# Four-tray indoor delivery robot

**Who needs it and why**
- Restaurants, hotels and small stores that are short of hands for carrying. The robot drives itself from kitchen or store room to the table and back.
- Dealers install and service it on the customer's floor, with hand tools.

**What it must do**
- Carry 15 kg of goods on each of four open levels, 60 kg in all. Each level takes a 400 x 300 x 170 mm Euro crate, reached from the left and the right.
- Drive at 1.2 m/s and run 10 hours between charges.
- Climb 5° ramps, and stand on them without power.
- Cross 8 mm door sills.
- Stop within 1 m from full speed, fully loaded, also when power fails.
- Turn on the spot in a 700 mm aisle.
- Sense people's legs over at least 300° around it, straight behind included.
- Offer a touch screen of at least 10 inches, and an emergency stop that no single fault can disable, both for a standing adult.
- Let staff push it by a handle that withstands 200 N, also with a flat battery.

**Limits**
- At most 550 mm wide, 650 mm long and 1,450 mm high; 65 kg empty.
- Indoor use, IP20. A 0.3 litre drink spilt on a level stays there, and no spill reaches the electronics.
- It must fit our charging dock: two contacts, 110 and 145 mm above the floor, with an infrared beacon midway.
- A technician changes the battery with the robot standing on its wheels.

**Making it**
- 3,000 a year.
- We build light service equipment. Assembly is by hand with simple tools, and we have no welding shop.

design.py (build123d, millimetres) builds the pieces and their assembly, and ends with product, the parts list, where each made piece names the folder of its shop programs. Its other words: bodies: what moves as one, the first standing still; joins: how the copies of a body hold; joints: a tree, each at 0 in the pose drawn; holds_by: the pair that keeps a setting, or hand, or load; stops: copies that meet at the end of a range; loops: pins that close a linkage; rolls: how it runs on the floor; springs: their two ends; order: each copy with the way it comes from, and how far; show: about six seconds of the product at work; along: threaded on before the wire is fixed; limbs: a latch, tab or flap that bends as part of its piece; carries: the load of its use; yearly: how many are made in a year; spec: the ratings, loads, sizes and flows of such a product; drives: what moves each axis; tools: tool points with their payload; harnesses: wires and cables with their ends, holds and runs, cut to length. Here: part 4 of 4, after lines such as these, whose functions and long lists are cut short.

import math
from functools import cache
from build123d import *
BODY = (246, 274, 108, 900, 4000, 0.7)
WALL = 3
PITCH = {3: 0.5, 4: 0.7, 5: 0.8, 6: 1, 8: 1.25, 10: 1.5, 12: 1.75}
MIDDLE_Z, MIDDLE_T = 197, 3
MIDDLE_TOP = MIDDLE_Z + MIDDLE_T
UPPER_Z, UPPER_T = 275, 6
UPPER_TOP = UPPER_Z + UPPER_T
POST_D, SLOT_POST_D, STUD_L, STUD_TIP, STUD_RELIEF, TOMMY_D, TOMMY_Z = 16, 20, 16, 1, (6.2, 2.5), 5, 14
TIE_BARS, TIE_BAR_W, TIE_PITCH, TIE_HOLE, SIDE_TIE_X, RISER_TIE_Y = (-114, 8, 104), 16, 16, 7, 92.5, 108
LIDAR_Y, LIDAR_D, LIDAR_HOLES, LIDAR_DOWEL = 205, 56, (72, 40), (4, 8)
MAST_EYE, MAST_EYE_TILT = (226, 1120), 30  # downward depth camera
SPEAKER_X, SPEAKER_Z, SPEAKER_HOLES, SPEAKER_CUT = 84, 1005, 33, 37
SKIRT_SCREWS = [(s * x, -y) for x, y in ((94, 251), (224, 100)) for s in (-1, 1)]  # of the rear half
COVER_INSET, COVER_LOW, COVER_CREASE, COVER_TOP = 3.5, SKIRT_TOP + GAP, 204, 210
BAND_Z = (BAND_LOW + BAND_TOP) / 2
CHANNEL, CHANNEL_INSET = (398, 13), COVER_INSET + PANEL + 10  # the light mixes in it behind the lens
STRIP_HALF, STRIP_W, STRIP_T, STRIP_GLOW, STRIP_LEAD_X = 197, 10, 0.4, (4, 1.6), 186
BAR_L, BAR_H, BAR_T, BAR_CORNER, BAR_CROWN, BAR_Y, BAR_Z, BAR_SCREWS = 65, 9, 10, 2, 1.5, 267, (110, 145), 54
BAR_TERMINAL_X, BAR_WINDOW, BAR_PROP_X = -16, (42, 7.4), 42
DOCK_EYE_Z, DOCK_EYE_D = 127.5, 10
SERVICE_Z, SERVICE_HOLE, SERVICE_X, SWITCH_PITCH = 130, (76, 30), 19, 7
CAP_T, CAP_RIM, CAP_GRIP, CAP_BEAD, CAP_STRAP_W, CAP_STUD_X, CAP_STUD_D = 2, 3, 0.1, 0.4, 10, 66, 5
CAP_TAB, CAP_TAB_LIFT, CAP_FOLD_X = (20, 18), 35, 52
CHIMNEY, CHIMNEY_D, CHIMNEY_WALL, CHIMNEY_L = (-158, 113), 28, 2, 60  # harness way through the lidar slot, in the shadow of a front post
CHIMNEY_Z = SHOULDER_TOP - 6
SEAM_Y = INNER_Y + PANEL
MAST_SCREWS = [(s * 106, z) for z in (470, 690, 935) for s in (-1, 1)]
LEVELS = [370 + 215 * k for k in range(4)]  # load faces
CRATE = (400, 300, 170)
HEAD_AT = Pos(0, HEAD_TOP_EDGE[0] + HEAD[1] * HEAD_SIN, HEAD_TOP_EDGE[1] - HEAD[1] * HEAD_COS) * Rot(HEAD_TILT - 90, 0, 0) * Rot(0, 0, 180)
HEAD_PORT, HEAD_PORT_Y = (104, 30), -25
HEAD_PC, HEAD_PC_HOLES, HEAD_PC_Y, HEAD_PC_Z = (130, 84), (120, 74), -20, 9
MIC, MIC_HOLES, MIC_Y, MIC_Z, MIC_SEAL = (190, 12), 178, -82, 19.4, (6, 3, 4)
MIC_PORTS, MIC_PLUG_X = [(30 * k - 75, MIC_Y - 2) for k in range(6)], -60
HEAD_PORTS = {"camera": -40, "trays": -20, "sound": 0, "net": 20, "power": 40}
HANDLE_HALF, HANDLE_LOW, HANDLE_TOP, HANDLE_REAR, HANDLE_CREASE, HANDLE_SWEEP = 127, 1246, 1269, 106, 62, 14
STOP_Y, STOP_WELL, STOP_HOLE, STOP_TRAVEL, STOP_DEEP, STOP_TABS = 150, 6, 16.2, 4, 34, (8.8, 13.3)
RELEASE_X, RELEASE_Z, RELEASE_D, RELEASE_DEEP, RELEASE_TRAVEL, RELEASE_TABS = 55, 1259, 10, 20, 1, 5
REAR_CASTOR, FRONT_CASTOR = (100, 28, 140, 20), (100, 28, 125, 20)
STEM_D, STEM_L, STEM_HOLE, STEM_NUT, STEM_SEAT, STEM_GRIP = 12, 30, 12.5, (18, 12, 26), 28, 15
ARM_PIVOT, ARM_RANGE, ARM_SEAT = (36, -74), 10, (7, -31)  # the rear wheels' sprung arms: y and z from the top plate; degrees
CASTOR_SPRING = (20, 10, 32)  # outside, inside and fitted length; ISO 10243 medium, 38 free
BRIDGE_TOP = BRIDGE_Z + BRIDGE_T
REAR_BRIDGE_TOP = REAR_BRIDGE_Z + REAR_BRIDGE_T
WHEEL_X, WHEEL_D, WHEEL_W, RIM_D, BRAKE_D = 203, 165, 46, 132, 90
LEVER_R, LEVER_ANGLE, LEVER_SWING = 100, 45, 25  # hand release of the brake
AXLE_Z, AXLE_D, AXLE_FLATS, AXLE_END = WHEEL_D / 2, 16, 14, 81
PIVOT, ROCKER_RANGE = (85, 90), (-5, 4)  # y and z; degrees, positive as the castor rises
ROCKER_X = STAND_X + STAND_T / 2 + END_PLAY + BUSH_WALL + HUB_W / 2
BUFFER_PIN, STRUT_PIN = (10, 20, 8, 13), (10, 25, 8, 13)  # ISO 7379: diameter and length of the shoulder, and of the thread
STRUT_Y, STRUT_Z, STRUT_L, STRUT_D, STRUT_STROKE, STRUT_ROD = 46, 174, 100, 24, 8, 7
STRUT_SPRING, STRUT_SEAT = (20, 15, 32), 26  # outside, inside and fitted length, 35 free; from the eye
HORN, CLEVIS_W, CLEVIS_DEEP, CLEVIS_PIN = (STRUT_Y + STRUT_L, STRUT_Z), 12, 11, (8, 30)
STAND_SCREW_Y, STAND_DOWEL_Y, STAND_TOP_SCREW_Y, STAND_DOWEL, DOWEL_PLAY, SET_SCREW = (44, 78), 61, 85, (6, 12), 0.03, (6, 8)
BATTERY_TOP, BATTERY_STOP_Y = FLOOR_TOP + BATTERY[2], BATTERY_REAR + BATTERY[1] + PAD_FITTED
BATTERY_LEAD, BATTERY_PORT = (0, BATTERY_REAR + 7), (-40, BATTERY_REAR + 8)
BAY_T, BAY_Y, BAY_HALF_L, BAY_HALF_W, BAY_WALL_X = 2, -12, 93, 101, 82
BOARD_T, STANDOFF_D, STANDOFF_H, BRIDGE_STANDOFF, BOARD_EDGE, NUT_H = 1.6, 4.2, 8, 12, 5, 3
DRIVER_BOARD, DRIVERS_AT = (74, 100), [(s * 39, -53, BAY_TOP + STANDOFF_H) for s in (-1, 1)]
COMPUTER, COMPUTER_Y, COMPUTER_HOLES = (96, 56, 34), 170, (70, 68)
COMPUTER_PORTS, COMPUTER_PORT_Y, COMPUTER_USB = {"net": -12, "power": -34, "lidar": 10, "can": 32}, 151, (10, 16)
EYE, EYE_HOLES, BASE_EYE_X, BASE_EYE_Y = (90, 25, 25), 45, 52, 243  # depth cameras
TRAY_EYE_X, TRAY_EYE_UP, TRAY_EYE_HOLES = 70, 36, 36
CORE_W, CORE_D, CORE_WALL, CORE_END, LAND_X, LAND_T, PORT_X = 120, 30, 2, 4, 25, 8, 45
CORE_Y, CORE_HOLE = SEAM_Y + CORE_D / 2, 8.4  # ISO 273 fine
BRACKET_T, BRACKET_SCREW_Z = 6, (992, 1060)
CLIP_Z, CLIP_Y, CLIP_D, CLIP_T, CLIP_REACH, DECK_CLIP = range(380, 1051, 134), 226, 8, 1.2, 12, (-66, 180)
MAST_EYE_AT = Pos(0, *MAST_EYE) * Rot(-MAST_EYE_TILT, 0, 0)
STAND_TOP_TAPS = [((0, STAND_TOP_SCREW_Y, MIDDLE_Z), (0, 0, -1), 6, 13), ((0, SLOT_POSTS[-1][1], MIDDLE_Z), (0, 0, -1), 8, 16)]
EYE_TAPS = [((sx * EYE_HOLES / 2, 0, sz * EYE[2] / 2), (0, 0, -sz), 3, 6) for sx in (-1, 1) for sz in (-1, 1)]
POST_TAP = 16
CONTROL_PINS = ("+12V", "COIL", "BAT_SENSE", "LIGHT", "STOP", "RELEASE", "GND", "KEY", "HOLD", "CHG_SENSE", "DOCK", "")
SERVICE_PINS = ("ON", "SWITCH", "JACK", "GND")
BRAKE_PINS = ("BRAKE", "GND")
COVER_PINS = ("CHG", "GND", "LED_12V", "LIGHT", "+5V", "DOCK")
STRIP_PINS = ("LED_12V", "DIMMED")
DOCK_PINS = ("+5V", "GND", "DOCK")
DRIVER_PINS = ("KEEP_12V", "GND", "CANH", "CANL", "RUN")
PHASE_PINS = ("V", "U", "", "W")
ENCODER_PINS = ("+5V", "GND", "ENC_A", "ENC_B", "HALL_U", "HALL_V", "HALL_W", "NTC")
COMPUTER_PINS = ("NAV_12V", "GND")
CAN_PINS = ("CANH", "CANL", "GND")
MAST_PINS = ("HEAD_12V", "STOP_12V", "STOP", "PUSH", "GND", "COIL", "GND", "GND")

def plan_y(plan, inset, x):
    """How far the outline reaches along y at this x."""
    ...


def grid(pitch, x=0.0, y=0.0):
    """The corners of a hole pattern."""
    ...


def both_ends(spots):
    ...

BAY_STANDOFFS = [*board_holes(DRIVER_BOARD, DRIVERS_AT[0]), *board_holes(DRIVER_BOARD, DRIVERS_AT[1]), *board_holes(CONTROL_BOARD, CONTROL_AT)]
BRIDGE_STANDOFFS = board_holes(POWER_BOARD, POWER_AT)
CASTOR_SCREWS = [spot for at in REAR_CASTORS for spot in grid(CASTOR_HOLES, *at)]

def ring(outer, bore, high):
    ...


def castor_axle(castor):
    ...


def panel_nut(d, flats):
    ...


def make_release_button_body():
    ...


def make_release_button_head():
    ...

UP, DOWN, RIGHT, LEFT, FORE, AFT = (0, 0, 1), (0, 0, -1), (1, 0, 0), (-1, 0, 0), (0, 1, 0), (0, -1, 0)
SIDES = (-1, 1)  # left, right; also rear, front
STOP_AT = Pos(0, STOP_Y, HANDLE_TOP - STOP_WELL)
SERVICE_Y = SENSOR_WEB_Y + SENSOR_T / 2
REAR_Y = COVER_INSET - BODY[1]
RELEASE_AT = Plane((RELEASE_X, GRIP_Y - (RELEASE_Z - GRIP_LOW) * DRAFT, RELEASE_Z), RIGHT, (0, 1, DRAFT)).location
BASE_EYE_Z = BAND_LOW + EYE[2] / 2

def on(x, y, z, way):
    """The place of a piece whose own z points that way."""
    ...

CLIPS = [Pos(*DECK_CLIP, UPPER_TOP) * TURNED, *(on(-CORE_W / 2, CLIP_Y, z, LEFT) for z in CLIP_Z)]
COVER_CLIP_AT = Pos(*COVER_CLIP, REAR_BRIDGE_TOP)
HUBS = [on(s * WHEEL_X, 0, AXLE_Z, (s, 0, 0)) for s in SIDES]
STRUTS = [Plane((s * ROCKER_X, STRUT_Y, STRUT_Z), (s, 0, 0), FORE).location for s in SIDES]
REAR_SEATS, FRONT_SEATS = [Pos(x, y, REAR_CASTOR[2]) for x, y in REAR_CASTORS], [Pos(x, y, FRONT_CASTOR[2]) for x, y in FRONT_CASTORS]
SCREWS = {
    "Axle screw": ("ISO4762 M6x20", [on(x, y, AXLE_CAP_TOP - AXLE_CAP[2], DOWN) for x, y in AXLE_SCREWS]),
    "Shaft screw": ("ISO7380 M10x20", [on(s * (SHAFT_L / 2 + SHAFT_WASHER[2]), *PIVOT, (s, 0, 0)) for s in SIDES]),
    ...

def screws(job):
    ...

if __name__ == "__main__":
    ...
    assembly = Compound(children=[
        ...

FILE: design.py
        STOP_AT * Pos(0, 0, -WALL - 4) * ring(20, 16, 4),  # Stop button ring-1
        RELEASE_AT * make_release_button_body(),  # Release button body-1
        RELEASE_AT * make_release_button_head(),  # Release button head-1
        RELEASE_AT * Pos(0, 0, -WALL - 0.08 - NUT_H) * panel_nut(RELEASE_D, 12),  # Release button nut-1
        *screws("Axle screw"),  # Axle screw
        *screws("Shaft screw"),  # Shaft screw
        *screws("Stand screw"),  # Stand screw
        *screws("Castor screw"),  # Castor screw
        *screws("Bridge screw"),  # Bridge screw
        *screws("Short post screw"),  # Short post screw
        *screws("Long post screw"),  # Long post screw
        *screws("Bridge post screw"),  # Bridge post screw
        *screws("Bay screw"),  # Bay screw
        *screws("Rail screw"),  # Rail screw
        *screws("Hatch screw"),  # Hatch screw
        *screws("Board screw"),  # Board screw
        *screws("Computer screw"),  # Computer screw
        *screws("Sensor bracket screw"),  # Sensor bracket screw
        *screws("Camera screw"),  # Camera screw
        *screws("Lidar screw"),  # Lidar screw
        *screws("Bar screw"),  # Bar screw
        *screws("Terminal screw"),  # Terminal screw
        *screws("Light board screw"),  # Light board screw
        *screws("Lid screw"),  # Lid screw
        *screws("Cover bracket screw"),  # Cover bracket screw
        *screws("Cover screw"),  # Cover screw
        *screws("Belt bracket screw"),  # Belt bracket screw
        *screws("Belt screw"),  # Belt screw
        *screws("Shoulder screw"),  # Shoulder screw
        *screws("Skirt screw"),  # Skirt screw
        *screws("Upper plate screw"),  # Upper plate screw
        *screws("Core screw"),  # Core screw
        *screws("Foot screw"),  # Foot screw
        *screws("Foot core screw"),  # Foot core screw
        *screws("Head bracket screw"),  # Head bracket screw
        *screws("Camera bracket screw"),  # Camera bracket screw
        *screws("Speaker screw"),  # Speaker screw
        *screws("Tray sensor screw"),  # Tray sensor screw
        *screws("Clip screw"),  # Clip screw
        *screws("Head mount screw"),  # Head mount screw
        *screws("Head board screw"),  # Head board screw
        *screws("Head screw"),  # Head screw
        *screws("Handle screw"),  # Handle screw
        *screws("Deck screw"),  # Deck screw
        *screws("Inner cover screw"),  # Inner cover screw
        *screws("Spine cover screw"),  # Spine cover screw
        *screws("Mast cover screw"),  # Mast cover screw
        *screws("Support screw"),  # Support screw
        *screws("Tray screw"),  # Tray screw
    ])


# ---------------------------------------------------------------- wiring, all
# Rails
#   BAT      25.2 V, 20 A  battery (own BMS and fuse) to the power board, harness Battery
#   DRIVE    25.2 V, 10 A  twice: fuse, stop relay and soft-start transistor to each motor driver, harnesses Left and Right drive supply
#   BRAKE    25.2 V, 0.7 A from the 5 A fuse, through the power switch and two transistors in series, one for each channel of the stop button
#   CHG      29.2 V, 5 A   bars or socket, each through its diode, and a 7.5 A fuse to BAT, harnesses Charging bars, Rear cover and Service panel
#   +12V     5 A           converter on the power board, behind the 5 A fuse; harness Control takes it to the controller,
#                          whose fuses feed the computer (2.5 A), the head (2.5 A), the drivers' logic (0.75 A) and the stop loop (0.2 A)
#   +5V      0.6 A         made on the power board, the controller and the drivers; the computers feed their own sensors
# Loads and inputs
#   hub motors, 7 A rated and 20 A peak      motor drivers J2, harnesses Left and Right motor
#   spring-applied brakes, 0.35 A each       power board J7 and J8, the same harnesses; they close on a stop, at a halt and on any loss of power
#   encoders, Hall sensors, thermistors      motor drivers J3, the same harnesses
#   stop button                              either channel alone cuts both drives and closes both brakes; the controller reads both, and
#                                            won't drive if they differ; harnesses Mast, Riser and Control
#   brake release in the handle              controller, which opens the brakes while it is held and the stop button is out; harnesses Mast and Riser
#   power switch, ON - OFF                   starts the converter, which the controller holds on until the computers have shut down; harness Service panel
#   battery's charge, current and heat       counted by its management board, which reports to the controller over CAN; harness Battery bus
#   lidar, two base cameras, CAN             navigation computer, each by its own harness
#   light strip and dock sensor              controller, through the power board and the light board; harnesses Rear cover, Light and Dock sensor
#   display, microphones, speakers, tray sensors, downward camera      head computer, each by its own harness
BAR_TIE_Z = MIDDLE_TOP + 3.5
RISER_PINS = ("HEAD_12V", "STOP_12V", "STOP", "PUSH", "TX+", "RX+", "GND", "COIL", "GND", "GND", "TX-", "RX-")
PAIRS = (("TX+", "white-orange"), ("TX-", "orange"), ("RX+", "white-green"), ("RX-", "green"))
TRAY_PINS = ("+5V", "GND", "A", "B")
COLOURS = ("white", "yellow", "green", "blue", "orange", "violet", "grey", "brown")


def xyz(vector):
    return [round(v, 3) + 0 for v in vector]


def in_head(*at):
    return xyz(Plane(HEAD_AT).from_local_coords(at))


def head_way(*way):
    return xyz(Plane(HEAD_AT).from_local_coords(way) - HEAD_AT.position)


def header(board_name, ref):
    return {"board": board_name, "ref": ref}


def lead_end(copy, by, at, out, **more):
    return {"on": copy, "by": by, "at": list(at), "out": list(out), **more}


def computer_port(name, by):
    return lead_end("Navigation computer-1", by, (COMPUTER_PORTS[name], COMPUTER_PORT_Y, BRIDGE_TOP + COMPUTER[2]), UP, row=RIGHT)


def head_port(name, by):
    return lead_end("Head computer-1", by, in_head(HEAD_PORTS[name], HEAD_PORT_Y, 3), head_way(0, 0, -1), row=RIGHT)


def bar_tie(lane, bar):
    """A tie through two holes in a cross bar of the middle plate."""
    return {"tie": "Middle plate-1", "at": [lane * TIE_PITCH, TIE_BARS[bar], BAR_TIE_Z], "along": FORE}


def side_tie(side, y):
    """A tie through two holes beside the middle plate's windows."""
    return {"tie": "Middle plate-1", "at": [side * SIDE_TIE_X, y, MIDDLE_TOP + 4.5], "along": RIGHT}


def taped(copy, at, along):
    return {"by": "tape", "on": copy, "at": list(at), "along": along}


def clipped(k, place):
    return {"by": f"Cable clip-{k}", "at": xyz((place * Pos(0, 0, CLIP_D / 2 + CLIP_T)).position), "along": xyz(Plane(place).y_dir)}


def release_tab(side):
    return xyz((RELEASE_AT * Pos(side * RELEASE_TABS / 2, 0, -RELEASE_DEEP)).position)


def colour(net, pin):
    return "black" if net == "GND" else "red" if net.endswith(("5V", "12V")) else COLOURS[pin % len(COLOURS)]


def one_to_one(nets, size, amps, a="a", b="b", signal=None):
    """Wires between like pins of two plugs; only the supply's wires carry the current, and the others may be thinner."""
    wires = []
    for k, net in enumerate(nets, 1):
        gauge, load = (size, amps) if colour(net, k) in ("black", "red") else (signal or size, 0.05)
        wires += [[net, f"{a}.{k}", f"{b}.{k}", f"{gauge} {colour(net, k)}", load]] if net else []
    return wires


def harness(name, after, ends, runs, wires=(), **more):
    return {"name": name, "after": after, "ends": ends, "runs": runs, "wires": list(wires), **more}


def drive_harnesses(side, n):
    s, driver = SIDES[n], f"Motor driver-{n + 1}"
    return [
        harness(
            f"{side} drive supply", "@middle plate", {"a": header("Power board-1", f"J{n + 2}"), "b": {**header(driver, "J1"), "keyed": "a male header; the power board's is female"}}, [["a", 110, "tie", (56, 115)[n], "b"]],
            [["GND", "a.1", "b.1", "AWG16 silicone black", 8], [f"DRIVE_{side[0]}>VM", "a.2", "b.2", "AWG16 silicone red", 8]], holds={"tie": bar_tie(s * 2.5, 0)},
        ),
        harness(
            f"{side} motor", "@middle plate",
            {
                "motor": lead_end(f"Motor axle-{n + 1}", "lead", (s * (WHEEL_X - AXLE_END), 0, AXLE_Z), (-s, 0, 0)),
                "phases": header(driver, "J2"), "encoder": header(driver, "J3"), "brake": header("Power board-1", f"J{n + 7}"),
            },
            [
                {"via": ["motor", 180, [s * 94, -8, 110], [s * 120, -34, 176], "tie"], "cover": "braid"}, ["tie", 42, "phases"], ["tie", 72, "encoder"],
                {"via": ["tie", 90, "bar", 110, "brake"], "cover": "twisted"},
            ],
            [[net, f"motor.{9 + k}", f"phases.{PHASE_PINS.index(net) + 1}", f"AWG16 silicone {COLOURS[k + 1]}", 7] for k, net in enumerate("UVW")]
            + [[net, f"motor.{11 + k}", f"brake.{k}", f"AWG22 silicone {colour(net, k + 3)}", 0.35] for k, net in enumerate(BRAKE_PINS, 1)],
            cables=[{"kind": "8x0.08 screened robot cable", "d": 3.4, "from": "motor", "to": "encoder", "cores": [[net, str(k), str(k), colour(net, k), 0.06] for k, net in enumerate(ENCODER_PINS, 1)]}],
            holds={"tie": side_tie(s, DRIVERS_AT[n][1]), "bar": bar_tie(s * 3.5, 0)},
        ),
        harness(
            f"{side} driver bus", "@middle plate", {"a": header("Controller board-1", f"J{n + 2}"), "b": header(driver, "J4")},
            [{"via": ["a", 66, "tie", 88, "b"], "cover": "twisted"}], one_to_one(DRIVER_PINS, "AWG26", 0.1), holds={"tie": bar_tie(s * 0.5, 1)},
        ),
    ]


def camera_harness(side, n):
    s = SIDES[n]
    ends = {
        "a": lead_end("Navigation computer-1", "USB-A", (s * COMPUTER[0] / 2, COMPUTER_Y + COMPUTER_USB[0], BRIDGE_TOP + COMPUTER_USB[1]), (s, 0, 0), row=FORE),
        "b": lead_end(f"Depth camera-{n + 1}", "USB-C", (s * (BASE_EYE_X + EYE[0] / 2), BASE_EYE_Y, BASE_EYE_Z), (s, 0, 0), row=FORE),
    }
    holds = {"tape": taped("Middle plate-1", (s * 130, COMPUTER_Y + 20, MIDDLE_Z - 2.3), RIGHT)}
    return harness(f"{side} camera", "@middle plate", ends, [["a", 110, [s * 104, 184, 155], "tape", 120, [s * 166, 218, 186], "b"]], holds=holds, cables=[{"kind": "USB cable", "d": 4, "from": "a", "to": "b", "amps": 0.5}])


def ethernet(a, b):
    """Two twisted pairs from a computer's socket to the plug pair on the upper plate."""
    return {"kind": "2x2x0.14 twisted-pair data cable", "d": 3.8, "from": a, "to": b, "cores": [[net, str(k), str(RISER_PINS.index(net) + 1), hue, 0.02] for k, (net, hue) in enumerate(PAIRS, 1)]}


INLINE_AT = [DECK_CLIP[0], 140, UPPER_TOP + CLIP_D / 2 + CLIP_T]
STOP_TAB_Z = STOP_AT.position.Z - STOP_DEEP
STOP_NETS = ("STOP_12V", "COIL", "STOP", "GND")
STOP_PINS = (2, 8, 3, 9)
HARNESSES = [
    harness(
        "Battery", "Battery-1", {"a": lead_end("Battery-1", "lead", (*BATTERY_LEAD, BATTERY_TOP), UP), "b": header("Power board-1", "J1")},
        [["a", 125, [0, -212, 205], "b"]], [["GND", "a.1", "b.1", "AWG12 silicone black", 18], ["BAT", "a.2", "b.2", "AWG12 silicone red", 18]],
    ),
    harness(
        "Battery bus", "@middle plate", {"a": header("Controller board-1", "J7"), "b": lead_end("Battery-1", "JST PA 3", (*BATTERY_PORT, BATTERY_TOP), UP, row=RIGHT, after="@hatch")},
        [{"via": ["a", 60, "front", 132, "rear", 175, [-42, -205, 200], "b"], "cover": "twisted"}], one_to_one(CAN_PINS, "AWG26", 0.05), holds={"front": bar_tie(-2.5, 1), "rear": bar_tie(-0.5, 0)},
    ),
    *(made_up for n, side in enumerate(("Left", "Right")) for made_up in (*drive_harnesses(side, n), camera_harness(side, n))),
    harness(
        "Control", "@middle plate", {"a": header("Power board-1", "J6"), "b": header("Controller board-1", "J1")},
        [{"via": ["a", 96, "rear", 128, "front", 58, "b"], "cover": "tape"}], one_to_one(CONTROL_PINS, "AWG20", 3.6, signal="AWG24"), holds={"rear": bar_tie(-1.5, 0), "front": bar_tie(-1.5, 1)},
    ),
    harness(
        "Service panel", "@middle plate",
        {
            "a": header("Power board-1", "J5"),
            "switch": lead_end("Power switch-1", "spade 4.8", (-SERVICE_X, SERVICE_Y - 20, SERVICE_Z), AFT, row=RIGHT, pitch=SWITCH_PITCH),
            "socket": lead_end("Charge socket-1", "solder", (SERVICE_X, SERVICE_Y - 17, SERVICE_Z), AFT, row=RIGHT, pitch=5),
        },
        [{"via": ["a", 115, [0, -150, 218], "bar 0", 128, "bar 1", 100, "bar 2", 112, "fork"], "cover": "tape"}, ["fork", 70, "switch"], ["fork", 60, "socket"]],
        [
            [net, f"a.{SERVICE_PINS.index(net) + 1}", to, wire, amps]
            for net, to, wire, amps in (
                ("ON", "switch.1", "AWG20 yellow", 0.7), ("SWITCH", "switch.2", "AWG20 orange", 0.7),
                ("JACK", "socket.1", "AWG18 red", 5), ("GND", "socket.2", "AWG18 black", 5),
            )
        ],
        holds={**{f"bar {k}": bar_tie(1.5, k) for k in range(3)}, "fork": taped("Navigation computer-1", (21, 185, BRIDGE_TOP + COMPUTER[2] + 4), FORE)},
    ),
    harness(  # it lies across the base, so the cover comes right off before its one plug is pulled
        "Rear cover", "@middle plate", {"a": header("Power board-1", "J4"), "b": header("Light board-1", "J1")},
        [{"via": ["a", 150, [-60, -165, 190], "clip", 410, [-105, -236, 152], [-60, -246, 148], [60, -246, 148], [92, -215, 150], [108, -162, 160], [132, -168, 178], "b"], "cover": "braid"}],
        [[net, f"a.{k}", f"b.{k}", *(("AWG18 " + ("red", "black")[k - 1], 5) if k <= 2 else (f"AWG22 {COLOURS[k]}", 0.35))] for k, net in enumerate(COVER_PINS, 1)],
        holds={"clip": clipped(len(CLIPS) + 1, COVER_CLIP_AT)},
    ),
    harness(
        "Charging bars", "Light board-1",
        {
            "a": header("Light board-1", "J3"),
            **{pole: lead_end(f"Terminal screw-{k + 1}", "ring M3", (BAR_TERMINAL_X, -BAR_Y, BAR_Z[k]), RIGHT, row=FORE) for k, pole in enumerate(("minus", "plus"))},
        },
        [["a", 100, [70, -215, 168], "tape"], ["tape", 95, [56, -256, 118], [30, -256, 110], "minus"], ["tape", 85, [30, -256, 143], "plus"]],
        [["CHG", "a.1", "plus.1", "AWG18 red", 5], ["GND", "a.2", "minus.1", "AWG18 black", 5]],
        holds={"tape": taped("Rear cover-1", (68, 2.5 - plan_y(BODY, COVER_INSET + WALL, 68), 140), UP)},
    ),

    harness(
        "Light", "Light board-1", {"a": lead_end("Light strip-1", "lead", (STRIP_LEAD_X, -plan_y(BODY, CHANNEL_INSET, STRIP_LEAD_X), BAND_Z), FORE, row=UP), "b": header("Light board-1", "J4")},
        [["a", 60, "b"]], [[net, f"a.{k}", f"b.{k}", f"AWG24 {colour(net, k)}", 0.35] for k, net in enumerate(STRIP_PINS, 1)],
    ),
    harness(
        "Dock sensor", "Light board-1", {"a": lead_end("Dock sensor-1", "lead", (0, REAR_Y + 16, DOCK_EYE_Z), FORE), "b": header("Light board-1", "J2")},
        [["a", 75, [15, -250, 150], "tape", 85, [75, -215, 182], "b"]], one_to_one(DOCK_PINS, "AWG26", 0.01),
        holds={"tape": taped("Rear cover-1", (45, 1.5 - plan_y(BODY, CHANNEL_INSET + WALL, 45), BAND_Z), RIGHT)},
    ),
    harness(
        "Computer supply", "@middle plate", {"a": header("Controller board-1", "J4"), "b": computer_port("power", "JST XH 2")},
        [["a", 60, "tie", 90, "b"]], one_to_one(COMPUTER_PINS, "AWG22", 1.8), holds={"tie": bar_tie(-2.5, 2)},
    ),
    harness(
        "Computer bus", "@middle plate", {"a": header("Controller board-1", "J5"), "b": computer_port("can", "JST PH 3")},
        [{"via": ["a", 65, "tie", 90, "b"], "cover": "twisted"}], one_to_one(CAN_PINS, "AWG26", 0.05), holds={"tie": bar_tie(2.5, 2)},
    ),
    harness(
        "Lidar", "Lidar-1", {"a": computer_port("lidar", "JST PH 4"), "b": lead_end("Lidar-1", "JST PH 4", (0, LIDAR_Y - 30, MIDDLE_TOP + 14), AFT, row=RIGHT)},
        [["a", 95, "b"]], one_to_one(("+5V", "GND", "TXD", "RXD"), "AWG26", 0.4),
    ),
    harness(
        "Riser", "@uprights",
        {
            "a": {**header("Controller board-1", "J6"), "after": "Lidar-1"}, "net": {**computer_port("net", "JST GH 4"), "after": "Lidar-1"},
            "top": lead_end("Upper plate-1", "Micro-Fit 2x6", INLINE_AT, AFT, row=RIGHT, mates="Mast.foot"),
        },
        [["a", 120, "tie"], ["net", 148, [-25, 140, 205], "tie"], {"via": ["tie", 225, [*CHIMNEY, CHIMNEY_Z + 5], [*CHIMNEY, UPPER_TOP], [-135, 105, 310], "tape", 61, "top"], "cover": "braid"}],
        [[net, f"a.{k}", f"top.{pin}", f"AWG22 {colour(net, pin)}", 1.8 if k in (1, 5) else 0.1] for k, (net, pin) in enumerate(zip(MAST_PINS, (1, 2, 3, 4, 7, 8, 9, 10)), 1)],
        holds={"tie": {**side_tie(-1, RISER_TIE_Y), "after": "Lidar-1"}, "tape": taped("Upper plate-1", (-96, 88, UPPER_TOP + 4), RIGHT)},
        cables=[ethernet("net", "top")],
    ),
    harness(
        "Mast", "@head bracket",
        {
            "foot": lead_end("Upper plate-1", "Micro-Fit 2x6", INLINE_AT, FORE, row=RIGHT, mates="Riser.top"),
            "power": head_port("power", "JST XH 2"), "net": head_port("net", "JST GH 4"),
            "stop": lead_end("Stop button contacts-1", "solder", (0, STOP_Y, STOP_TAB_Z), DOWN, pins={str(k): [x, y, STOP_TAB_Z] for k, (x, y) in enumerate(grid(STOP_TABS, 0, STOP_Y), 1)}),
            "release": lead_end("Release button body-1", "solder", release_tab(0), AFT, pins={"1": release_tab(-1), "2": release_tab(1)}),
        },
        [
            {"via": ["foot", 32, "clip 1", 120, "clip 2", *(step for k in range(3, len(CLIPS) + 1) for step in (CLIP_Z.step + 1, f"clip {k}")), 61, "fork"], "cover": "braid"},
            ["fork", 130, "power"], ["fork", 135, "net"], ["fork", 150, [-68, 190, 1190], "tape", 110, [-30, 170, 1200], "stop"],
            ["tape", 170, [20, 176, 1232], [45, 140, 1233], [50, 128, 1245], "release"],
        ],
        [["HEAD_12V", "foot.1", "power.1", "AWG22 red", 1.8], ["GND", "foot.7", "power.2", "AWG22 black", 1.8]]
        + [["PUSH", "foot.4", "release.1", "AWG22 orange", 0.01], ["GND", "foot.10", "release.2", "AWG22 black", 0.01]]
        + [[net, f"foot.{pin}", f"stop.{k}", f"AWG22 {colour(net, pin)}", 0.1] for k, (net, pin) in enumerate(zip(STOP_NETS, STOP_PINS), 1)],
        holds={
            **{f"clip {k}": clipped(k, place) for k, place in enumerate(CLIPS, 1)},
            "tape": taped("Head bracket-1", (-55, 180, HANDLE_LOW - BRACKET_T - 2.2), RIGHT),
            "fork": {"at": [-66, 222, 1110], "along": UP},
        },
        cables=[ethernet("net", "foot")],
    ),
    harness(
        "Tray sensors", "@head bracket",
        {"s5": head_port("trays", "JST PH 4"), **{f"s{k}": lead_end(f"Tray sensor-{k}", "JST PH 4", (CORE_W / 2 + 18, CORE_Y - 6, z + TRAY_EYE_UP), RIGHT, row=UP) for k, z in enumerate(LEVELS, 1)}},
        [*({"via": [f"s{k}", 125, f"tape {k}", 135, f"s{k + 1}"], "cover": "twisted"} for k in (1, 2, 3)), {"via": ["s4", 95, "tape 4", 130, [50, 215, 1175], "s5"], "cover": "twisted"}],
        [wire for k in range(1, 5) for wire in one_to_one(TRAY_PINS, "AWG28", 0.25, f"s{k}", f"s{k + 1}")],
        holds={
            **{f"tape {k}": taped("Mast core-1", (CORE_W / 2 + 1.5, CORE_Y - 8, z + 140), UP) for k, z in enumerate(LEVELS[:3], 1)},
            "tape 4": taped("Head bracket-1", (76, SEAM_Y + CORE_D - 1.5, 1125), UP),
        },
    ),
    harness(
        "Speakers", "@head bracket",
        {"a": head_port("sound", "JST XH 4"), **{side: lead_end(f"Speaker-{n + 1}", "solder", (SIDES[n] * (SPEAKER_X + 4), 240, SPEAKER_Z + 15.5), UP, row=RIGHT, pitch=4) for n, side in enumerate("LR")}},
        [{"via": ["a", 145, [s * 40, 212, 1175], f"tape {side}", 105, side], "cover": "twisted"} for s, side in zip(SIDES, "LR")],
        [[side + pole, f"a.{2 * n + k}", f"{side}.{k}", f"AWG26 {hue}", 0.9] for n, side in enumerate("LR") for k, pole, hue in ((1, "+", "red"), (2, "-", "black"))],
        holds={f"tape {side}": taped("Head bracket-1", (s * 86, SEAM_Y + CORE_D - 1.5, 1125), UP) for s, side in zip(SIDES, "LR")},
    ),
    harness(
        "Downward camera", "@head bracket", {"a": head_port("camera", "USB-C"), "b": lead_end("Depth camera-3", "USB-C", (EYE[0] / 2, *MAST_EYE), RIGHT, row=xyz(Plane(MAST_EYE_AT).y_dir))},
        [["a", 135, [85, 200, 1155], "b"]], cables=[{"kind": "USB cable", "d": 3.5, "from": "a", "to": "b", "amps": 0.5}],
    ),
    harness(
        "Display", "Head computer-1",
        {name: lead_end(copy, "FFC 40", in_head(HEAD_PC[0] / 2, HEAD_PC_Y, z), head_way(1, 0, 0), row=head_way(0, 1, 0)) for name, copy, z in (("a", "Head computer-1", 12.6), ("b", "Display-1", 19))},
        [["a", 90, in_head(95, HEAD_PC_Y, 8), in_head(107, HEAD_PC_Y, 13), in_head(95, HEAD_PC_Y, 18), "b"]], cables=[{"kind": "FFC 40-way 0.5 pitch", "from": "a", "to": "b", "amps": 0.4}],
    ),
    harness(
        "Microphones", "Head computer-1",
        {
            "a": lead_end("Head computer-1", "JST GH 4", in_head(-HEAD_PC[0] / 2, HEAD_PC_Y, 12.8), head_way(-1, 0, 0), row=head_way(0, 1, 0)),
            "b": lead_end("Microphone array-1", "JST GH 4", in_head(MIC_PLUG_X, MIC_Y + MIC[1] / 2, MIC_Z - 2.2), head_way(0, 1, 0), row=RIGHT),
        },
        [{"via": ["a", 78, in_head(-82, -45, 14), "b"], "cover": "twisted"}], one_to_one(("+5V", "D-", "D+", "GND"), "AWG28", 0.1),
    ),
]


# ---------------------------------------------------------------- product
def named(piece, *numbers):
    return [f"{piece}-{k}" for k in numbers]


def run_of(piece, first, count):
    return named(piece, *range(first, first + count))


def made(name, material, finish, **more):
    return {name: {"folder": name.lower().replace(" ", "_"), "material": material, "finish": finish, **more}}


def unit(bought, material, finish, grams, **more):
    return {"bought": bought, "material": material, "finish": finish, "grams": grams, **more}


def thread(male, d, pitch, low, top):
    return [{"male": male, "d": d, "pitch": pitch, "from": [0, 0, low], "to": [0, 0, top]}]


def put(names, way, travel):
    return {"put": [names] if isinstance(names, str) else names, "from": list(way), "travel": travel}


def each(names, way, travel):
    return [put(name, way, travel) for name in names]


def screw_in(job, *numbers, well=3):
    """The steps that drive these screws, or all of this job: one step for each direction."""
    ways = {}
    for k, place in enumerate(SCREWS[job][1], 1):
        if k in numbers or not numbers:
            ways.setdefault(tuple(round(v, 5) + 0 for v in Plane(place).z_dir), []).append(f"{job}-{k}")
    return [put(names, way, float(SCREWS[job][0].split("x")[1]) + well) for way, names in ways.items()]


def group(name, first, *steps):
    return {"group": name, "steps": [{"put": [first]}, *steps]}


HUB_MOTOR = "6.5 inch direct-drive hub servo motor, 24 V 200 W, 5 N m rated, 15 N m peak, 1024-line encoder and Hall sensors, with spring-applied brake 6 N m, 8 W, and its latching hand release"
CASTOR = "spring-loaded swivel castor, top plate 77 x 67, 100 x 28 polyurethane, trail 20, 80 kg, 10 mm travel; die spring 20 x 38 free, 56 N/mm"
STEM_CASTOR = "short-trail AGV swivel castor, stem M12 x 30, 100 x 28 polyurethane, trail 20, 80 kg"
STRUT = "self-centring hydraulic spring damper, 100 between eyes, stroke 8 each way, 3 N s/mm in, 10 out, relief at 500 N; spring 2.5 x 20 x 35 free, 12 N/mm"
STOP_BUTTON = "emergency stop button 16 mm, tall 30 mm head, twist release, 2 NC"
RELEASE_BUTTON = "sealed momentary push button 10 mm, 1 NO"
DOCK_SENSOR = "infrared docking receiver, M10 barrel, 5 V"
CHARGE_SOCKET = "DC barrel socket 5.5 x 2.5, M12, 30 V 5 A"
WHITE, BLACK, GLOSS = "#f1eff2 plastic", "#232427 plastic", "#2b2a3d plastic"
SCREEN_WAY = tuple(Plane(HEAD_AT).z_dir)
CAP_FOLD = [-CAP_FOLD_X, plan_y(BODY, COVER_INSET - CAP_T, CAP_FOLD_X), SERVICE_Z]  # where the strap bends
WHEELS = {"left": 0, "right": 1}
CORNERS = {  # the body that carries it, its pieces' name and number, its seat and its sizes
    f"{end} {side}": (body or f"{side} rocker", name, n + 1, seats[n], castor)
    for end, body, name, seats, castor in (("rear", "chassis", "Castor", REAR_SEATS, REAR_CASTOR), ("front", None, "Front castor", FRONT_SEATS, FRONT_CASTOR))
    for side, n in WHEELS.items()
}


def motor_parts(n):
    """The standing and the turning parts of one hub motor."""
    standing, turning = ([f"Motor {part}-{n + 1}" for part in parts] for parts in (("axle", "stator", "encoder", "brake"), ("rotor", "magnets", "lid", "tyre", "brake disc")))
    return standing, turning + run_of("Motor bearing", 2 * n + 1, 2)


def rocker_bodies(side, n):
    rocker = [f"{piece}-{n + 1}" for piece in ("Rocker", "Axle cap", "Front castor stem", "Stem nut", "Clevis pin")] + run_of("Bush", 2 * n + 1, 2) + run_of("Axle screw", 2 * n + 1, 2)
    return {
        f"{side} rocker": rocker + motor_parts(n)[0], f"{side} wheel": motor_parts(n)[1], f"{side} brake lever": [f"Motor brake lever-{n + 1}"],
        f"{side} strut": [f"Strut body-{n + 1}", f"Strut spring-{n + 1}"], f"{side} strut rod": [f"Strut rod-{n + 1}"],
    }


def hinge(name, on_body, moves, at, axis=RIGHT, **more):
    return {"name": name, "type": "hinge", "on": on_body, "moves": moves, "at": list(at), "axis": list(axis), **more}


def along(place, z):
    return xyz((place * Pos(0, 0, z)).position)


def springs(side, n):
    seat = REAR_SEATS[n] * on(0, *ARM_SEAT, FORE)
    return [
        {"copy": f"Strut spring-{n + 1}", "from": [f"{side} strut", along(STRUTS[n], STRUT_SEAT)], "to": [f"{side} strut rod", along(STRUTS[n], STRUT_SEAT + STRUT_SPRING[2])], "window": True},
        {"copy": f"Castor spring-{n + 1}", "from": [f"rear {side} castor fork", along(seat, CASTOR_SPRING[2])], "to": [f"rear {side} castor arm", along(seat, 0)]},
    ]


def rocker_joints(side, n):
    return [
        hinge(f"{side} rocker", "chassis", f"{side} rocker", (SIDES[n] * ROCKER_X, *PIVOT), range=list(ROCKER_RANGE)),  # enough for a 10 mm sill, and for the foot and crest of 5 degrees
        hinge(f"{side} wheel", f"{side} rocker", f"{side} wheel", HUBS[n].position),
        hinge(f"{side} brake lever", f"{side} rocker", f"{side} brake lever", HUBS[n].position, LEFT, range=[0, LEVER_SWING], holds_by=[f"Motor brake-{n + 1}", f"Motor brake lever-{n + 1}"]),
        hinge(f"{side} strut", "chassis", f"{side} strut", STRUTS[n].position),
        {"name": f"{side} strut rod", "type": "slide", "on": f"{side} strut", "moves": f"{side} strut rod", "at": along(STRUTS[n], STRUT_SEAT), "axis": FORE, "range": [-STRUT_STROKE, STRUT_STROKE]},
    ]


def castor_joints(corner):
    """A rear wheel's arm lies on its stop up to 260 N, more than the loaded robot puts on it, and gives way to a sill."""
    body, _, _, seat, castor = CORNERS[corner]
    fork, arm, sprung = f"{corner} castor fork", f"{corner} castor arm", castor == REAR_CASTOR
    return [
        hinge(f"{corner} swivel", body, fork, (seat * Pos(0, 0, -10)).position, UP),
        *([hinge(f"{corner} arm", fork, arm, (seat * Pos(0, *ARM_PIVOT)).position, LEFT, range=[0, ARM_RANGE])] if sprung else []),
        hinge(f"{corner} castor", arm if sprung else fork, f"{corner} castor wheel", (seat * castor_axle(castor)).position),
    ]


def rocker_steps(side, n):
    return group(
        f"{side} rocker", f"Rocker-{n + 1}", put(f"Bush-{2 * n + 1}", LEFT, 15), put(f"Bush-{2 * n + 2}", RIGHT, 15),
        put([f"Front castor {part}-{n + 1}" for part in ("stem", "fork", "wheel")], DOWN, 40), put(f"Stem nut-{n + 1}", UP, 20),
    )


def motor_steps(n):
    return [put(sum(motor_parts(n), [f"Motor brake lever-{n + 1}"]), DOWN, 30), put(f"Axle cap-{n + 1}", DOWN, 45), *screw_in("Axle screw", 2 * n + 1, 2 * n + 2)]


product = {
    "name": "Four-tray indoor delivery robot",
    "yearly": 3000,
    "pieces": {
        **made("Floor plate", "mild steel S235", "black paint"),  # powder coat, as on the trays
        **made("Castor bridge", "mild steel S235", "zinc steel"),
        **made("Computer bridge", "mild steel S235", "zinc steel"),
        **made("Pivot stand", "aluminium 6061-T6", "aluminium", threads=[{"male": False, "d": d, "pitch": PITCH[d], "from": at, "to": Vector(at) + Vector(way) * depth} for at, way, d, depth in STAND_TOP_TAPS[1:]]),
        **made("Pivot shaft", "stainless steel 303", "stainless steel"),
        **made("Rocker", "aluminium 6061-T6", "aluminium"),
        **made("Axle cap", "mild steel S235", "zinc steel"),
        **made("Stop ring", "rubber NBR", "black rubber"),
        **made("Long post", "aluminium 6061-T6", "aluminium"),
        **made("Bridge post", "aluminium 6061-T6", "aluminium"),
        **made("Short post", "free-cutting steel 11SMnPb30", "zinc steel", threads=thread(False, 8, PITCH[8], MIDDLE_Z - BRIDGE_TOP - POST_TAP, MIDDLE_Z - BRIDGE_TOP) + thread(False, 8, PITCH[8], 0, POST_TAP)),
        **made("Rear post", "free-cutting steel 11SMnPb30", "zinc steel", threads=thread(False, 8, PITCH[8], MIDDLE_Z - REAR_BRIDGE_TOP - POST_TAP, MIDDLE_Z - REAR_BRIDGE_TOP) + thread(False, 8, PITCH[8], 0, POST_TAP)),
        **made("Slot post", "free-cutting steel 11SMnPb30", "blackened steel", threads=thread(True, 8, PITCH[8], -STUD_L, -STUD_RELIEF[1]) + thread(False, 8, PITCH[8], UPPER_Z - MIDDLE_TOP - POST_TAP, UPPER_Z - MIDDLE_TOP)),
        **made("Middle plate", "aluminium 5052-H32", "aluminium"),
        **made("Cover bracket", "mild steel S235", "zinc steel"),
        **made("Upper plate", "aluminium 6061-T6", "black anodised aluminium"),
        **made("Battery bay", "galvanised steel DX51D", "zinc steel"),
        **made("Battery hatch", "galvanised steel DX51D", "zinc steel"),
        **made("Battery stop", "galvanised steel DX51D", "zinc steel"),
        **made("Battery rail", "acetal (POM)", BLACK),
        **made("Battery pad", "foam", "black foam"),
        **made("Sensor bracket", "galvanised steel DX51D", "zinc steel"),
        **made("Power board", "FR4", "green"),
        **made("Motor driver", "FR4", "green"),
        **made("Controller board", "FR4", "green"),
        **made("Light board", "FR4", "green"),
        **made("Skirt", "ABS", "#2a2a33 plastic"),
        **made("Rear cover", "PC-ABS", WHITE),
        **made("Front cover", "PC-ABS", WHITE),
        **made("Light diffuser", "PC", "#dcfbff plastic", folder="lens"),
        **made("Camera window", "PC", GLOSS, folder="lens"),  # a grade that passes infrared
        **made("Side band left", "PC", GLOSS),
        **made("Side band right", "PC", GLOSS),
        **made("Service cap", "silicone", "#d8d8dc rubber"),
        **made("Charging bar", "brass C360", "nickel"),
        **made("Shoulder", "PC-ABS", GLOSS),
        **made("Service lid", "PC", GLOSS),
        **made("Chimney", "PVC", BLACK),
        **made("Deck", "ABS", BLACK),
        **made("Deck seal", "foam", "black foam"),  # closed-cell EPDM
        **made("Lid seal", "foam", "black foam"),
        **made("Hand hole collar", "foam", "black foam"),
        **made("Spine core", "aluminium 6063-T6", "aluminium"),
        **made("Mast core", "aluminium 6063-T6", "aluminium"),
        **made("Upright foot", "mild steel S235", "zinc steel"),
        **made("Spine cover", "PC-ABS", "#f1eff2 paint"),
        **made("Spine inner cover", "ABS", BLACK),
        **made("Mast cover", "PC-ABS", "#f1eff2 paint"),
        **made("Mast inner cover", "ABS", BLACK),
        **made("Neck cover", "ABS", BLACK),
        **made("Mast window", "PC", GLOSS),
        **made("Blanking strip", "PET", BLACK),
        **made("Tray support", "aluminium 6061-T6", "black anodised aluminium"),
        **made("Tray", "aluminium A380", "#2b2c2f paint"),
        **made("Tray mat", "silicone", "#303236 rubber"),
        **made("Head bracket", "aluminium 5052-H32", "aluminium"),
        **made("Camera bracket", "galvanised steel DX51D", "zinc steel"),
        **made("Head back", "PC-ABS", BLACK),
        **made("Head frame", "PC-ABS", WHITE),
        **made("Port seal", "rubber EPDM", "black rubber"),
        **made("Handle", "PA6-GF30", WHITE),
        "Motor axle": unit(HUB_MOTOR, "steel", "steel", 155),
        "Motor stator": unit(HUB_MOTOR, "electrical steel and copper", "copper", 1200),
        "Motor encoder": unit(HUB_MOTOR, "FR4", "green plastic", 15),
        "Motor brake": unit(HUB_MOTOR, "steel and copper", "zinc steel", 700),
        "Motor brake lever": unit(HUB_MOTOR, "steel", "red paint", 38),
        "Motor brake disc": unit(HUB_MOTOR, "aluminium with friction linings", "dark grey paint", 45),
        "Motor rotor": unit(HUB_MOTOR, "aluminium", "black paint", 480),
        "Motor magnets": unit(HUB_MOTOR, "neodymium", "nickel", 230),
        "Motor lid": unit(HUB_MOTOR, "aluminium", "black paint", 150),
        "Motor bearing": unit(HUB_MOTOR, "bearing steel", "steel", 40),
        "Motor tyre": unit(HUB_MOTOR, "rubber", "black rubber", 400),
        "Castor plate": unit(CASTOR, "zinc steel", "zinc steel", 150),
        "Castor fork": unit(CASTOR, "zinc steel", "zinc steel", 230),
        "Castor arm": unit(CASTOR, "zinc steel", "zinc steel", 125),
        "Castor spring": unit(CASTOR, "spring steel", "blue paint", 25),
        "Castor wheel": unit(CASTOR, "rubber", "dark grey rubber", 180),  # polyurethane on a nylon centre
        "Front castor stem": unit(STEM_CASTOR, "zinc steel", "zinc steel", 90, threads=thread(True, STEM_D, PITCH[STEM_D], 2, STEM_L)),
        "Front castor fork": unit(STEM_CASTOR, "zinc steel", "zinc steel", 200),
        "Front castor wheel": unit(STEM_CASTOR, "rubber", "dark grey rubber", 180),
        "Stem nut": unit("serrated flange nut M12, class 8, zinc plated, DIN 6923", "steel, class 8", "zinc steel", 22.3, threads=thread(False, STEM_D, PITCH[STEM_D], 0, STEM_NUT[1])),
        "Bush": unit("flanged composite bush 20 x 23 x 11.5, flange 30", "mild steel strip with sintered bronze and PTFE lining", "tin-plated steel", 12),
        "Buffer pin": unit("shoulder screw 10 x 20, M8, ISO 7379, 12.9", "alloy steel 12.9", "blackened steel", 26.6, threads=thread(True, BUFFER_PIN[2], PITCH[BUFFER_PIN[2]], -BUFFER_PIN[3], -2.8)),
        "Strut pin": unit("shoulder screw 10 x 25, M8, ISO 7379, 12.9", "alloy steel 12.9", "blackened steel", 29.7, threads=thread(True, STRUT_PIN[2], PITCH[STRUT_PIN[2]], -STRUT_PIN[3], -2.8)),
        "Pin washer": unit("hardened plain washer M8, 16 x 1.6, ISO 7089, 300 HV", "hardened steel", "zinc steel", 1.8),
        "Strut body": unit(STRUT, "steel", "black paint", 120),
        "Strut rod": unit(STRUT, "steel", "chrome", 50),
        "Strut spring": unit(STRUT, "spring steel", "steel", 17),
        "Shaft washer": unit("large or penny washer ISO7093 M10, 30 x 2.5, zinc steel", "mild steel", "zinc steel", 12.2),
        "Battery": unit("lithium NMC battery pack 25.2 V 40 Ah with protection board (BMS), coulomb counter on isolated CAN, thermistor and 20 A slow-blow fuse", "lithium cells in a PVC sleeve", "#2468c8 plastic", 5400),
        "Light strip": unit("flexible COB LED strip, 10 wide, 400 long, ice blue, self-adhesive, 12 V 4 W", "silicone", "#dcfbff plastic", 6),
        "Navigation computer": unit("fanless navigation computer 12 V 15 W", "aluminium", "black anodised aluminium", 280),
        "Lidar": unit("2D time-of-flight lidar, 25 m, 5 V 2 W", "PC", "black plastic", 190),
        "Depth camera": unit("stereo depth camera 90 x 25 x 25, USB 5 V 2 W", "aluminium", "dark grey paint", 75, threads=[{"male": False, "d": d, "pitch": PITCH[d], "from": at, "to": Vector(at) + Vector(way) * depth} for at, way, d, depth in EYE_TAPS]),
        "Tray sensor": unit("infrared tray sensor with indicator light, RS-485, 5 V 0.3 W", "ABS", "black plastic", 12),
        "Dock sensor": unit(DOCK_SENSOR, "brass", "nickel", 8, threads=thread(True, DOCK_EYE_D, 0.75, -16, -0.5)),
        "Dock sensor nut": unit(DOCK_SENSOR, "brass", "nickel", 1.7, threads=thread(False, DOCK_EYE_D, 0.75, 0, NUT_H)),
        "Charge socket": unit(CHARGE_SOCKET, "PBT", "black plastic", 5, threads=thread(True, 12, 1, -12, -0.5)),
        "Charge socket nut": unit(CHARGE_SOCKET, "brass", "nickel", 1.4, threads=thread(False, 12, 1, 0, NUT_H)),
        "Power switch": unit("snap-in round rocker switch for a 20 mm hole, on-off, 10 A", "pa6", "black plastic", 5),
        "Speaker": unit("loudspeaker 40 x 40, 4 ohm, 3 W", "zinc steel", "black paint", 44),
        "Display": unit("11.6 inch full-HD touch display with bonded cover glass, 12 V 5 W", "glass", "#0c0e14 plastic", 420),
        "Head computer": unit("eight-core interface computer board with heat sink, amplifier, Wi-Fi and 4G aerials, 12 V 6 W", "FR4", "green plastic", 130),
        "Microphone array": unit("six-microphone array, USB 5 V 0.5 W", "FR4", "green plastic", 14),
        "Stop button body": unit(STOP_BUTTON, "pa6", "black plastic", 5, threads=thread(True, 16, 1, -9.5, -0.5)),
        "Stop button head": unit(STOP_BUTTON, "pa6", "#f0483c plastic", 9),
        "Stop button contacts": unit(STOP_BUTTON, "pa6", "grey plastic", 5),
        "Stop button ring": unit(STOP_BUTTON, "pa6", "grey plastic", 1.5, threads=thread(False, 16, 1, 0, 4)),
        "Release button body": unit(RELEASE_BUTTON, "PBT", "black plastic", 2, threads=thread(True, RELEASE_D, 0.75, 5 - RELEASE_DEEP, -0.5)),
        "Release button head": unit(RELEASE_BUTTON, "pa6", "grey plastic", 0.3),
        "Release button nut": unit(RELEASE_BUTTON, "brass", "nickel", 1.2, threads=thread(False, RELEASE_D, 0.75, 0, NUT_H)),
        "Cable clip": unit("nylon P-clip 8 mm, 10 wide, M4, black", "pa6", "black plastic", 0.75, flexible=True),
        "Crate": unit("Euro stacking crate 400 x 300 x 170", "PP", "#4b5362 plastic", 950, prop=True),
        "Stand dowel": {"bought": "ISO2338 {}x{}".format(*STAND_DOWEL)},
        "Lidar dowel": {"bought": "ISO2338 {}x{}".format(*LIDAR_DOWEL)},
        "Clevis pin": {"bought": "ISO2338 {}x{}".format(*CLEVIS_PIN)},
        "Set screw": {"bought": "ISO4026 M{}x{}".format(*SET_SCREW), "finish": "blackened steel"},
        "Castor nut": {"bought": "CLINCH M6"},
        "Bridge nut": {"bought": "CLINCH M6"},
        "Cover nut": {"bought": "CLINCH M4"},
        "Bay standoff": {"bought": f"STANDOFF M3x{STANDOFF_H + BAY_T}"},
        "Bridge standoff": {"bought": f"STANDOFF M3x{BRIDGE_STANDOFF}"},
        **{job: {"bought": name, "finish": "blackened steel"} for job, (name, _) in SCREWS.items()},
    },
    "bodies": {
        "chassis": ["Floor plate-1"],
        **{name: parts for side, n in WHEELS.items() for name, parts in rocker_bodies(side, n).items()},
        **{f"{corner} castor {part}": [f"{name} {part}-{k}"] for corner, (_, name, k, *_) in CORNERS.items() for part in ("fork", "wheel")},
        **{f"rear {side} castor arm": [f"Castor arm-{n + 1}", f"Castor spring-{n + 1}"] for side, n in WHEELS.items()},
        "stop button": ["Stop button head-1"],
        "release button": ["Release button head-1"],
    },
    "joins": [
        *([f"Bush-{k + 1}", f"Rocker-{k // 2 + 1}", "press"] for k in range(4)),
        *([f"Motor axle-{n}", f"{jaw}-{n}", "clamp"] for n in (1, 2) for jaw in ("Rocker", "Axle cap")),
        *([f"Stop ring-{n}", f"Buffer pin-{n}", "press"] for n in (1, 2)),
        *([f"Stand dowel-{n}", f"Pivot stand-{n}", "press"] for n in (1, 2)),
        *([f"Clevis pin-{n}", f"Rocker-{n}", "press"] for n in (1, 2)),
        *([name, "Battery bay-1", "press"] for name in run_of("Bay standoff", 1, len(BAY_STANDOFFS))),
        *([name, "Castor bridge-1", "press"] for name in run_of("Bridge standoff", 1, len(BRIDGE_STANDOFFS))),
        *([name, "Castor bridge-1", "press"] for name in run_of("Castor nut", 1, len(CASTOR_SCREWS))),
        *([name, "Computer bridge-1", "press"] for name in run_of("Bridge nut", 1, 3)),
        *([name, "Middle plate-1", "press"] for name in run_of("Cover nut", 1, 4) + run_of("Lidar dowel", 1, 2)),
        ["Battery pad-1", "Battery stop-1", "glue"],
        ["Battery pad-2", "Battery hatch-1", "glue"],
        ["Lid seal-1", "Service lid-1", "glue"],
        ["Hand hole collar-1", "Upper plate-1", "glue"],
        ["Deck seal-1", "Spine inner cover-1", "glue"],
        ["Deck seal-2", "Mast inner cover-1", "glue"],
        ["Power switch-1", "Sensor bracket-1", "snap"],
        ["Service cap-1", "Front cover-1", "snap"],
        ["Chimney-1", "Shoulder-1", "glue"],
        *([name, "Rear cover-1", "glue"] for name in ("Light strip-1", "Light diffuser-1", "Side band left-1", "Side band right-1")),
        ["Camera window-1", "Front cover-1", "glue"],
        ["Mast window-1", "Mast cover-1", "glue"],
        ["Display-1", "Head frame-1", "glue"],
        *([name, "Microphone array-1", "glue"] for name in run_of("Port seal", 1, len(MIC_PORTS))),
        *([f"Blanking strip-{k}", "Spine inner cover-1" if k <= 3 else "Mast inner cover-1", "glue"] for k in range(1, 7)),
        *([f"Tray mat-{k}", f"Tray-{k}", "rests"] for k in range(1, 5)),
        *([f"Crate-{k}", f"Tray mat-{k}", "rests"] for k in range(1, 5)),
    ],
    "joints": [
        *(joint for side, n in WHEELS.items() for joint in rocker_joints(side, n)),
        *(joint for corner in CORNERS for joint in castor_joints(corner)),
        {"name": "stop button", "type": "slide", "on": "chassis", "moves": "stop button", "at": list(STOP_AT.position), "axis": DOWN, "range": [0, STOP_TRAVEL], "holds_by": ["Stop button body-1", "Stop button head-1"]},
        {"name": "release button", "type": "slide", "on": "chassis", "moves": "release button", "at": along(RELEASE_AT, 0), "axis": list(-Plane(RELEASE_AT).z_dir), "range": [0, RELEASE_TRAVEL]},
    ],
    "loops": [{"between": [f"{side} strut rod", f"{side} rocker"], "at": along(STRUTS[n], STRUT_L), "axis": RIGHT} for side, n in WHEELS.items()],
    "springs": [spring for side, n in WHEELS.items() for spring in springs(side, n)],
    "limbs": [{"name": "service cap", "of": "Service cap-1", "box": [[-80, -300, SERVICE_Z - 25], [CAP_FOLD_X, -250, SERVICE_Z + 25]], "at": CAP_FOLD, "axis": UP, "range": [0, 120]}],
    "stops": [{"joint": f"{side} rocker", "at": at, "between": [f"Rocker-{n + 1}", f"Stop ring-{n + 1}"]} for side, n in WHEELS.items() for at in ROCKER_RANGE],
    "drives": [{"joint": f"{side} wheel", "by": [f"Motor stator-{n + 1}", f"Motor magnets-{n + 1}"], "rated": 5, "peak": 15, "speed": 834, "brake": True} for side, n in WHEELS.items()],
    "rolls": {"along": FORE, "wheels": [[f"{side} wheel", f"Motor tyre-{n + 1}"] for side, n in WHEELS.items()] + [[f"{corner} castor", f"{name} wheel-{k}"] for corner, (_, name, k, *_) in CORNERS.items()]},
    "tools": [{"on": f"Tray-{k}", "at": [0, 0, z + CRATE[2] / 2], "payload_kg": 15} for k, z in enumerate(LEVELS, 1)],
    "carries": [{"on": run_of("Tray", 1, 4), "newtons": 600}],
    "harnesses": HARNESSES,
    "order": [
        *(rocker_steps(side, n) for side, n in WHEELS.items()),
        *(group(f"{side} stand", f"Pivot stand-{n + 1}", put(f"Stand dowel-{n + 1}", DOWN, 12)) for side, n in WHEELS.items()),
        *(group(f"{side} buffer", f"Buffer pin-{n + 1}", put(f"Stop ring-{n + 1}", (-SIDES[n], 0, 0), 36)) for side, n in WHEELS.items()),
        group(
            "suspension", "Pivot shaft-1",
            *(put(f"@{side} stand", (SIDES[n], 0, 0), 60) for side, n in WHEELS.items()),
            *(put(named("Pin washer", n + 1, n + 3), (s, 0, 0), 10) for n, s in enumerate(SIDES)),
            *(put(f"@{side} {part}", (SIDES[n], 0, 0), 60) for part in ("rocker", "buffer") for side, n in WHEELS.items()),
            put("Shaft washer-1", LEFT, 10), put("Shaft washer-2", RIGHT, 10), *screw_in("Shaft screw"),
            *(put([f"Strut {part}-{k}" for part in ("body", "rod", "spring")], UP, 40) for k in (1, 2)),
            *(put([f"Strut pin-{n + 1}", f"Clevis pin-{n + 1}"], (s, 0, 0), 45) for n, s in enumerate(SIDES)),
            *motor_steps(0), *motor_steps(1),
        ),
        group(
            "rear bridge", "Castor bridge-1", put(run_of("Castor nut", 1, len(CASTOR_SCREWS)), UP, 5), put(run_of("Bridge standoff", 1, len(BRIDGE_STANDOFFS)), DOWN, 15),
            *(put([f"Castor {part}-{k}" for part in ("plate", "fork", "arm", "spring", "wheel")], DOWN, 80) for k in (1, 2)), *screw_in("Castor screw"),
            put(named("Rear post", 1, 2), UP, 20), *screw_in("Short post screw", 1, 2), put(f"Cable clip-{len(CLIPS) + 1}", UP, 20), *screw_in("Clip screw", len(CLIPS) + 1),
        ),
        group("front bridge", "Computer bridge-1", put(run_of("Bridge nut", 1, 3), UP, 5), put(named("Short post", 1, 2), UP, 20), *screw_in("Short post screw", 3, 4)),
        group("bay", "Battery bay-1", put(run_of("Bay standoff", 1, len(BAY_STANDOFFS)), DOWN, 15)),
        group("battery stop", "Battery stop-1", put("Battery pad-1", AFT, 10)),
        group("hatch", "Battery hatch-1", put("Battery pad-2", FORE, 10)),
        group("lid", "Service lid-1", put("Lid seal-1", DOWN, 10)),
        group(
            "middle plate", "Middle plate-1", put(run_of("Cover nut", 1, 4), DOWN, 5), put(run_of("Lidar dowel", 1, 2), UP, 10),
            put(run_of("Cover bracket", 1, 2), DOWN, 10), *screw_in("Cover bracket screw"),
        ),
        group("shoulder", "Shoulder-1", put("Chimney-1", UP, 10)),
        group(
            "sensors", "Sensor bracket-1", put(named("Depth camera", 1, 2), UP, 20), *screw_in("Camera screw", 1, 2, 3, 4),
            put(["Power switch-1", "Charge socket-1"], FORE, 30), put("Charge socket nut-1", AFT, 25),
        ),
        group(
            "rear cover", "Rear cover-1", put("Light strip-1", AFT, 70), put(["Light diffuser-1", "Dock sensor-1", *named("Charging bar", 1, 2)], AFT, 50),
            put("Side band left-1", LEFT, 45), put("Side band right-1", RIGHT, 45), put("Dock sensor nut-1", FORE, 20), *screw_in("Bar screw"), *screw_in("Terminal screw"),
            put("Light board-1", FORE, 20), *screw_in("Light board screw"),
        ),
        group("front cover", "Front cover-1", put(["Camera window-1", "Service cap-1"], FORE, 50)),
        group(
            "uprights", "Upper plate-1", put(["Spine core-1", "Mast core-1"], UP, 20), *screw_in("Core screw"),
            put(named("Upright foot", 1, 2), UP, 20), *screw_in("Foot core screw"), *screw_in("Foot screw"),
            put(run_of("Tray sensor", 1, 4), RIGHT, 20), *screw_in("Tray sensor screw"),
            put(run_of("Cable clip", 2, len(CLIP_Z)), LEFT, 20), put("Cable clip-1", UP, 20), *screw_in("Clip screw", *range(1, len(CLIPS) + 1)),
            put(["Hand hole collar-1", *named("Cover bracket", 3, 4)], UP, 20), *screw_in("Belt bracket screw"),
        ),
        group("mast camera", "Depth camera-3", put("Camera bracket-1", UP, 20), *screw_in("Camera screw", 5, 6)),
        group(
            "head bracket", "Head bracket-1", put("@mast camera", AFT, 30), *screw_in("Camera bracket screw"),
            put(named("Speaker", 1, 2), FORE, 25), *screw_in("Speaker screw"),
        ),
        group("screen", "Head frame-1", put("Display-1", SCREEN_WAY, 20)),
        group(
            "handle", "Handle-1", put(["Stop button body-1", "Stop button head-1"], UP, 25), put("Stop button ring-1", DOWN, 20), put("Stop button contacts-1", DOWN, 20),
            put(["Release button body-1", "Release button head-1"], Plane(RELEASE_AT).z_dir, 25), {"put": ["Release button nut-1"], "path": [xyz(Plane(RELEASE_AT).z_dir * -19), [0, 0, -25]]},
        ),
        group("mast cover", "Mast cover-1", put("Mast window-1", FORE, 10)),
        {"put": ["Floor plate-1"]},
        put("@battery stop", UP, 20), put(named("Battery rail", 1, 2), UP, 20), *screw_in("Bay screw", 5, 6), *screw_in("Rail screw"),
        put("@suspension", UP, 60), *screw_in("Stand screw", 1, 2, 3, 4), put(named("Set screw", 1, 2), FORE, 12),
        put("@bay", UP, 110), *screw_in("Bay screw", 1, 2, 3, 4),
        put("@front bridge", UP, 60), *screw_in("Bridge screw"),
        put(run_of("Long post", 1, 4) + run_of("Bridge post", 1, 4), UP, 20), *screw_in("Long post screw", 1, 2, 3, 4), *screw_in("Bridge post screw", 1, 2, 3, 4),
        put("@rear bridge", UP, 60), *screw_in("Bridge post screw", 5, 6, 7, 8),

        put(["Power board-1", "Motor driver-1", "Motor driver-2", "Controller board-1"], UP, 30), *screw_in("Board screw"),
        put("Navigation computer-1", UP, 40), *screw_in("Computer screw"),
        put("@sensors", UP, 40), *screw_in("Sensor bracket screw"),
        put("@middle plate", UP, 20), *screw_in("Long post screw", 5, 6, 7, 8), *screw_in("Stand screw", 5, 6), *screw_in("Short post screw", 5, 6),
        put(run_of("Slot post", 1, 4), UP, 25),
        put("Lidar-1", UP, 20), *screw_in("Lidar screw"),
        put("@shoulder", UP, 90), *screw_in("Shoulder screw"), put("@lid", UP, 40), *screw_in("Lid screw"),
        put("@uprights", UP, 30), *screw_in("Upper plate screw"),
        put("@head bracket", FORE, 130), *screw_in("Head bracket screw"),
        put("Spine inner cover-1", FORE, 40), put("Mast inner cover-1", AFT, 40), *screw_in("Inner cover screw"),
        put("Deck seal-1", FORE, 10), put("Deck seal-2", AFT, 10),
        put("Spine cover-1", AFT, 280), *screw_in("Spine cover screw", well=30),
        put("@mast cover", FORE, 280), *screw_in("Mast cover screw", *range(1, len(MAST_SCREWS) + 1), well=30),
        *screw_in("Belt screw"), put("Deck-1", UP, 70), *screw_in("Deck screw", well=62),
        put("Head back-1", SCREEN_WAY, 20), *screw_in("Head mount screw"),
        put(["Head computer-1", "Microphone array-1"], SCREEN_WAY, 20), *screw_in("Head board screw"), put(run_of("Port seal", 1, len(MIC_PORTS)), SCREEN_WAY, 10),
        put("@screen", SCREEN_WAY, 40), *screw_in("Head screw", well=6),
        put("@handle", AFT, 80), *screw_in("Handle screw"),
        put("Neck cover-1", AFT, 140), *screw_in("Mast cover screw", len(MAST_SCREWS) + 1, len(MAST_SCREWS) + 2, well=45),
        put("Battery-1", AFT, 350), {"put": ["@hatch"], "path": [[0, 0, 5], [0, -40, 0]]}, *screw_in("Hatch screw"),  # with the robot on its wheels
        put("Skirt-1", AFT, 280), put("Skirt-2", FORE, 280),
        *({"put": [f"Skirt screw-{k}"], "path": [[0, 0, 68], [x / 4, y / 4, 0]]} for k, (x, y) in enumerate(both_ends(SKIRT_SCREWS), 1)),
        put("@rear cover", AFT, 280), put("@front cover", FORE, 280), *screw_in("Cover screw"),  # the rear one lays the battery's hatch, its plugs and the fuses open
        put(run_of("Tray support", 1, 4), FORE, 20), put(run_of("Tray support", 5, 4), AFT, 20), *screw_in("Support screw"),
        put(run_of("Blanking strip", 1, 3), FORE, 10), put(run_of("Blanking strip", 4, 3), AFT, 10),
        *(step for k in range(4) for step in ({"put": [f"Tray-{k + 1}"], "path": [[0, 0, 2], [500, 0, 0]]}, *screw_in("Tray screw", *range(4 * k + 1, 4 * k + 5), well=30))),
        {"put": run_of("Tray mat", 1, 4), "path": [[0, 0, 20], [500, 0, 0]]},
        {"put": run_of("Crate", 1, 4), "path": [[0, 0, 18], [500, 0, 0]]},
    ],
    "show": [
        {"light": True, "seconds": 0.4},
        {"move": {"roll": 700}, "seconds": 2.2},
        {"light": True, "seconds": 0.5},
        {"move": {"roll": 580, **{f"{corner} swivel": 180 if corner.endswith("right") else -180 for corner in CORNERS}}, "seconds": 0.9},
        {"move": {"roll": 0}, "seconds": 1.6},
        {"move": {"stop button": STOP_TRAVEL}, "seconds": 0.4},
    ],
    "spec": {"size": [492, 565, 1316], "grams": 55800, "volts": 25.2, "watts": 75, "ip": 20, "run_hours": 10, "loads": [{"on": "Handle-1", "newtons": 200, "way": FORE}]},
}
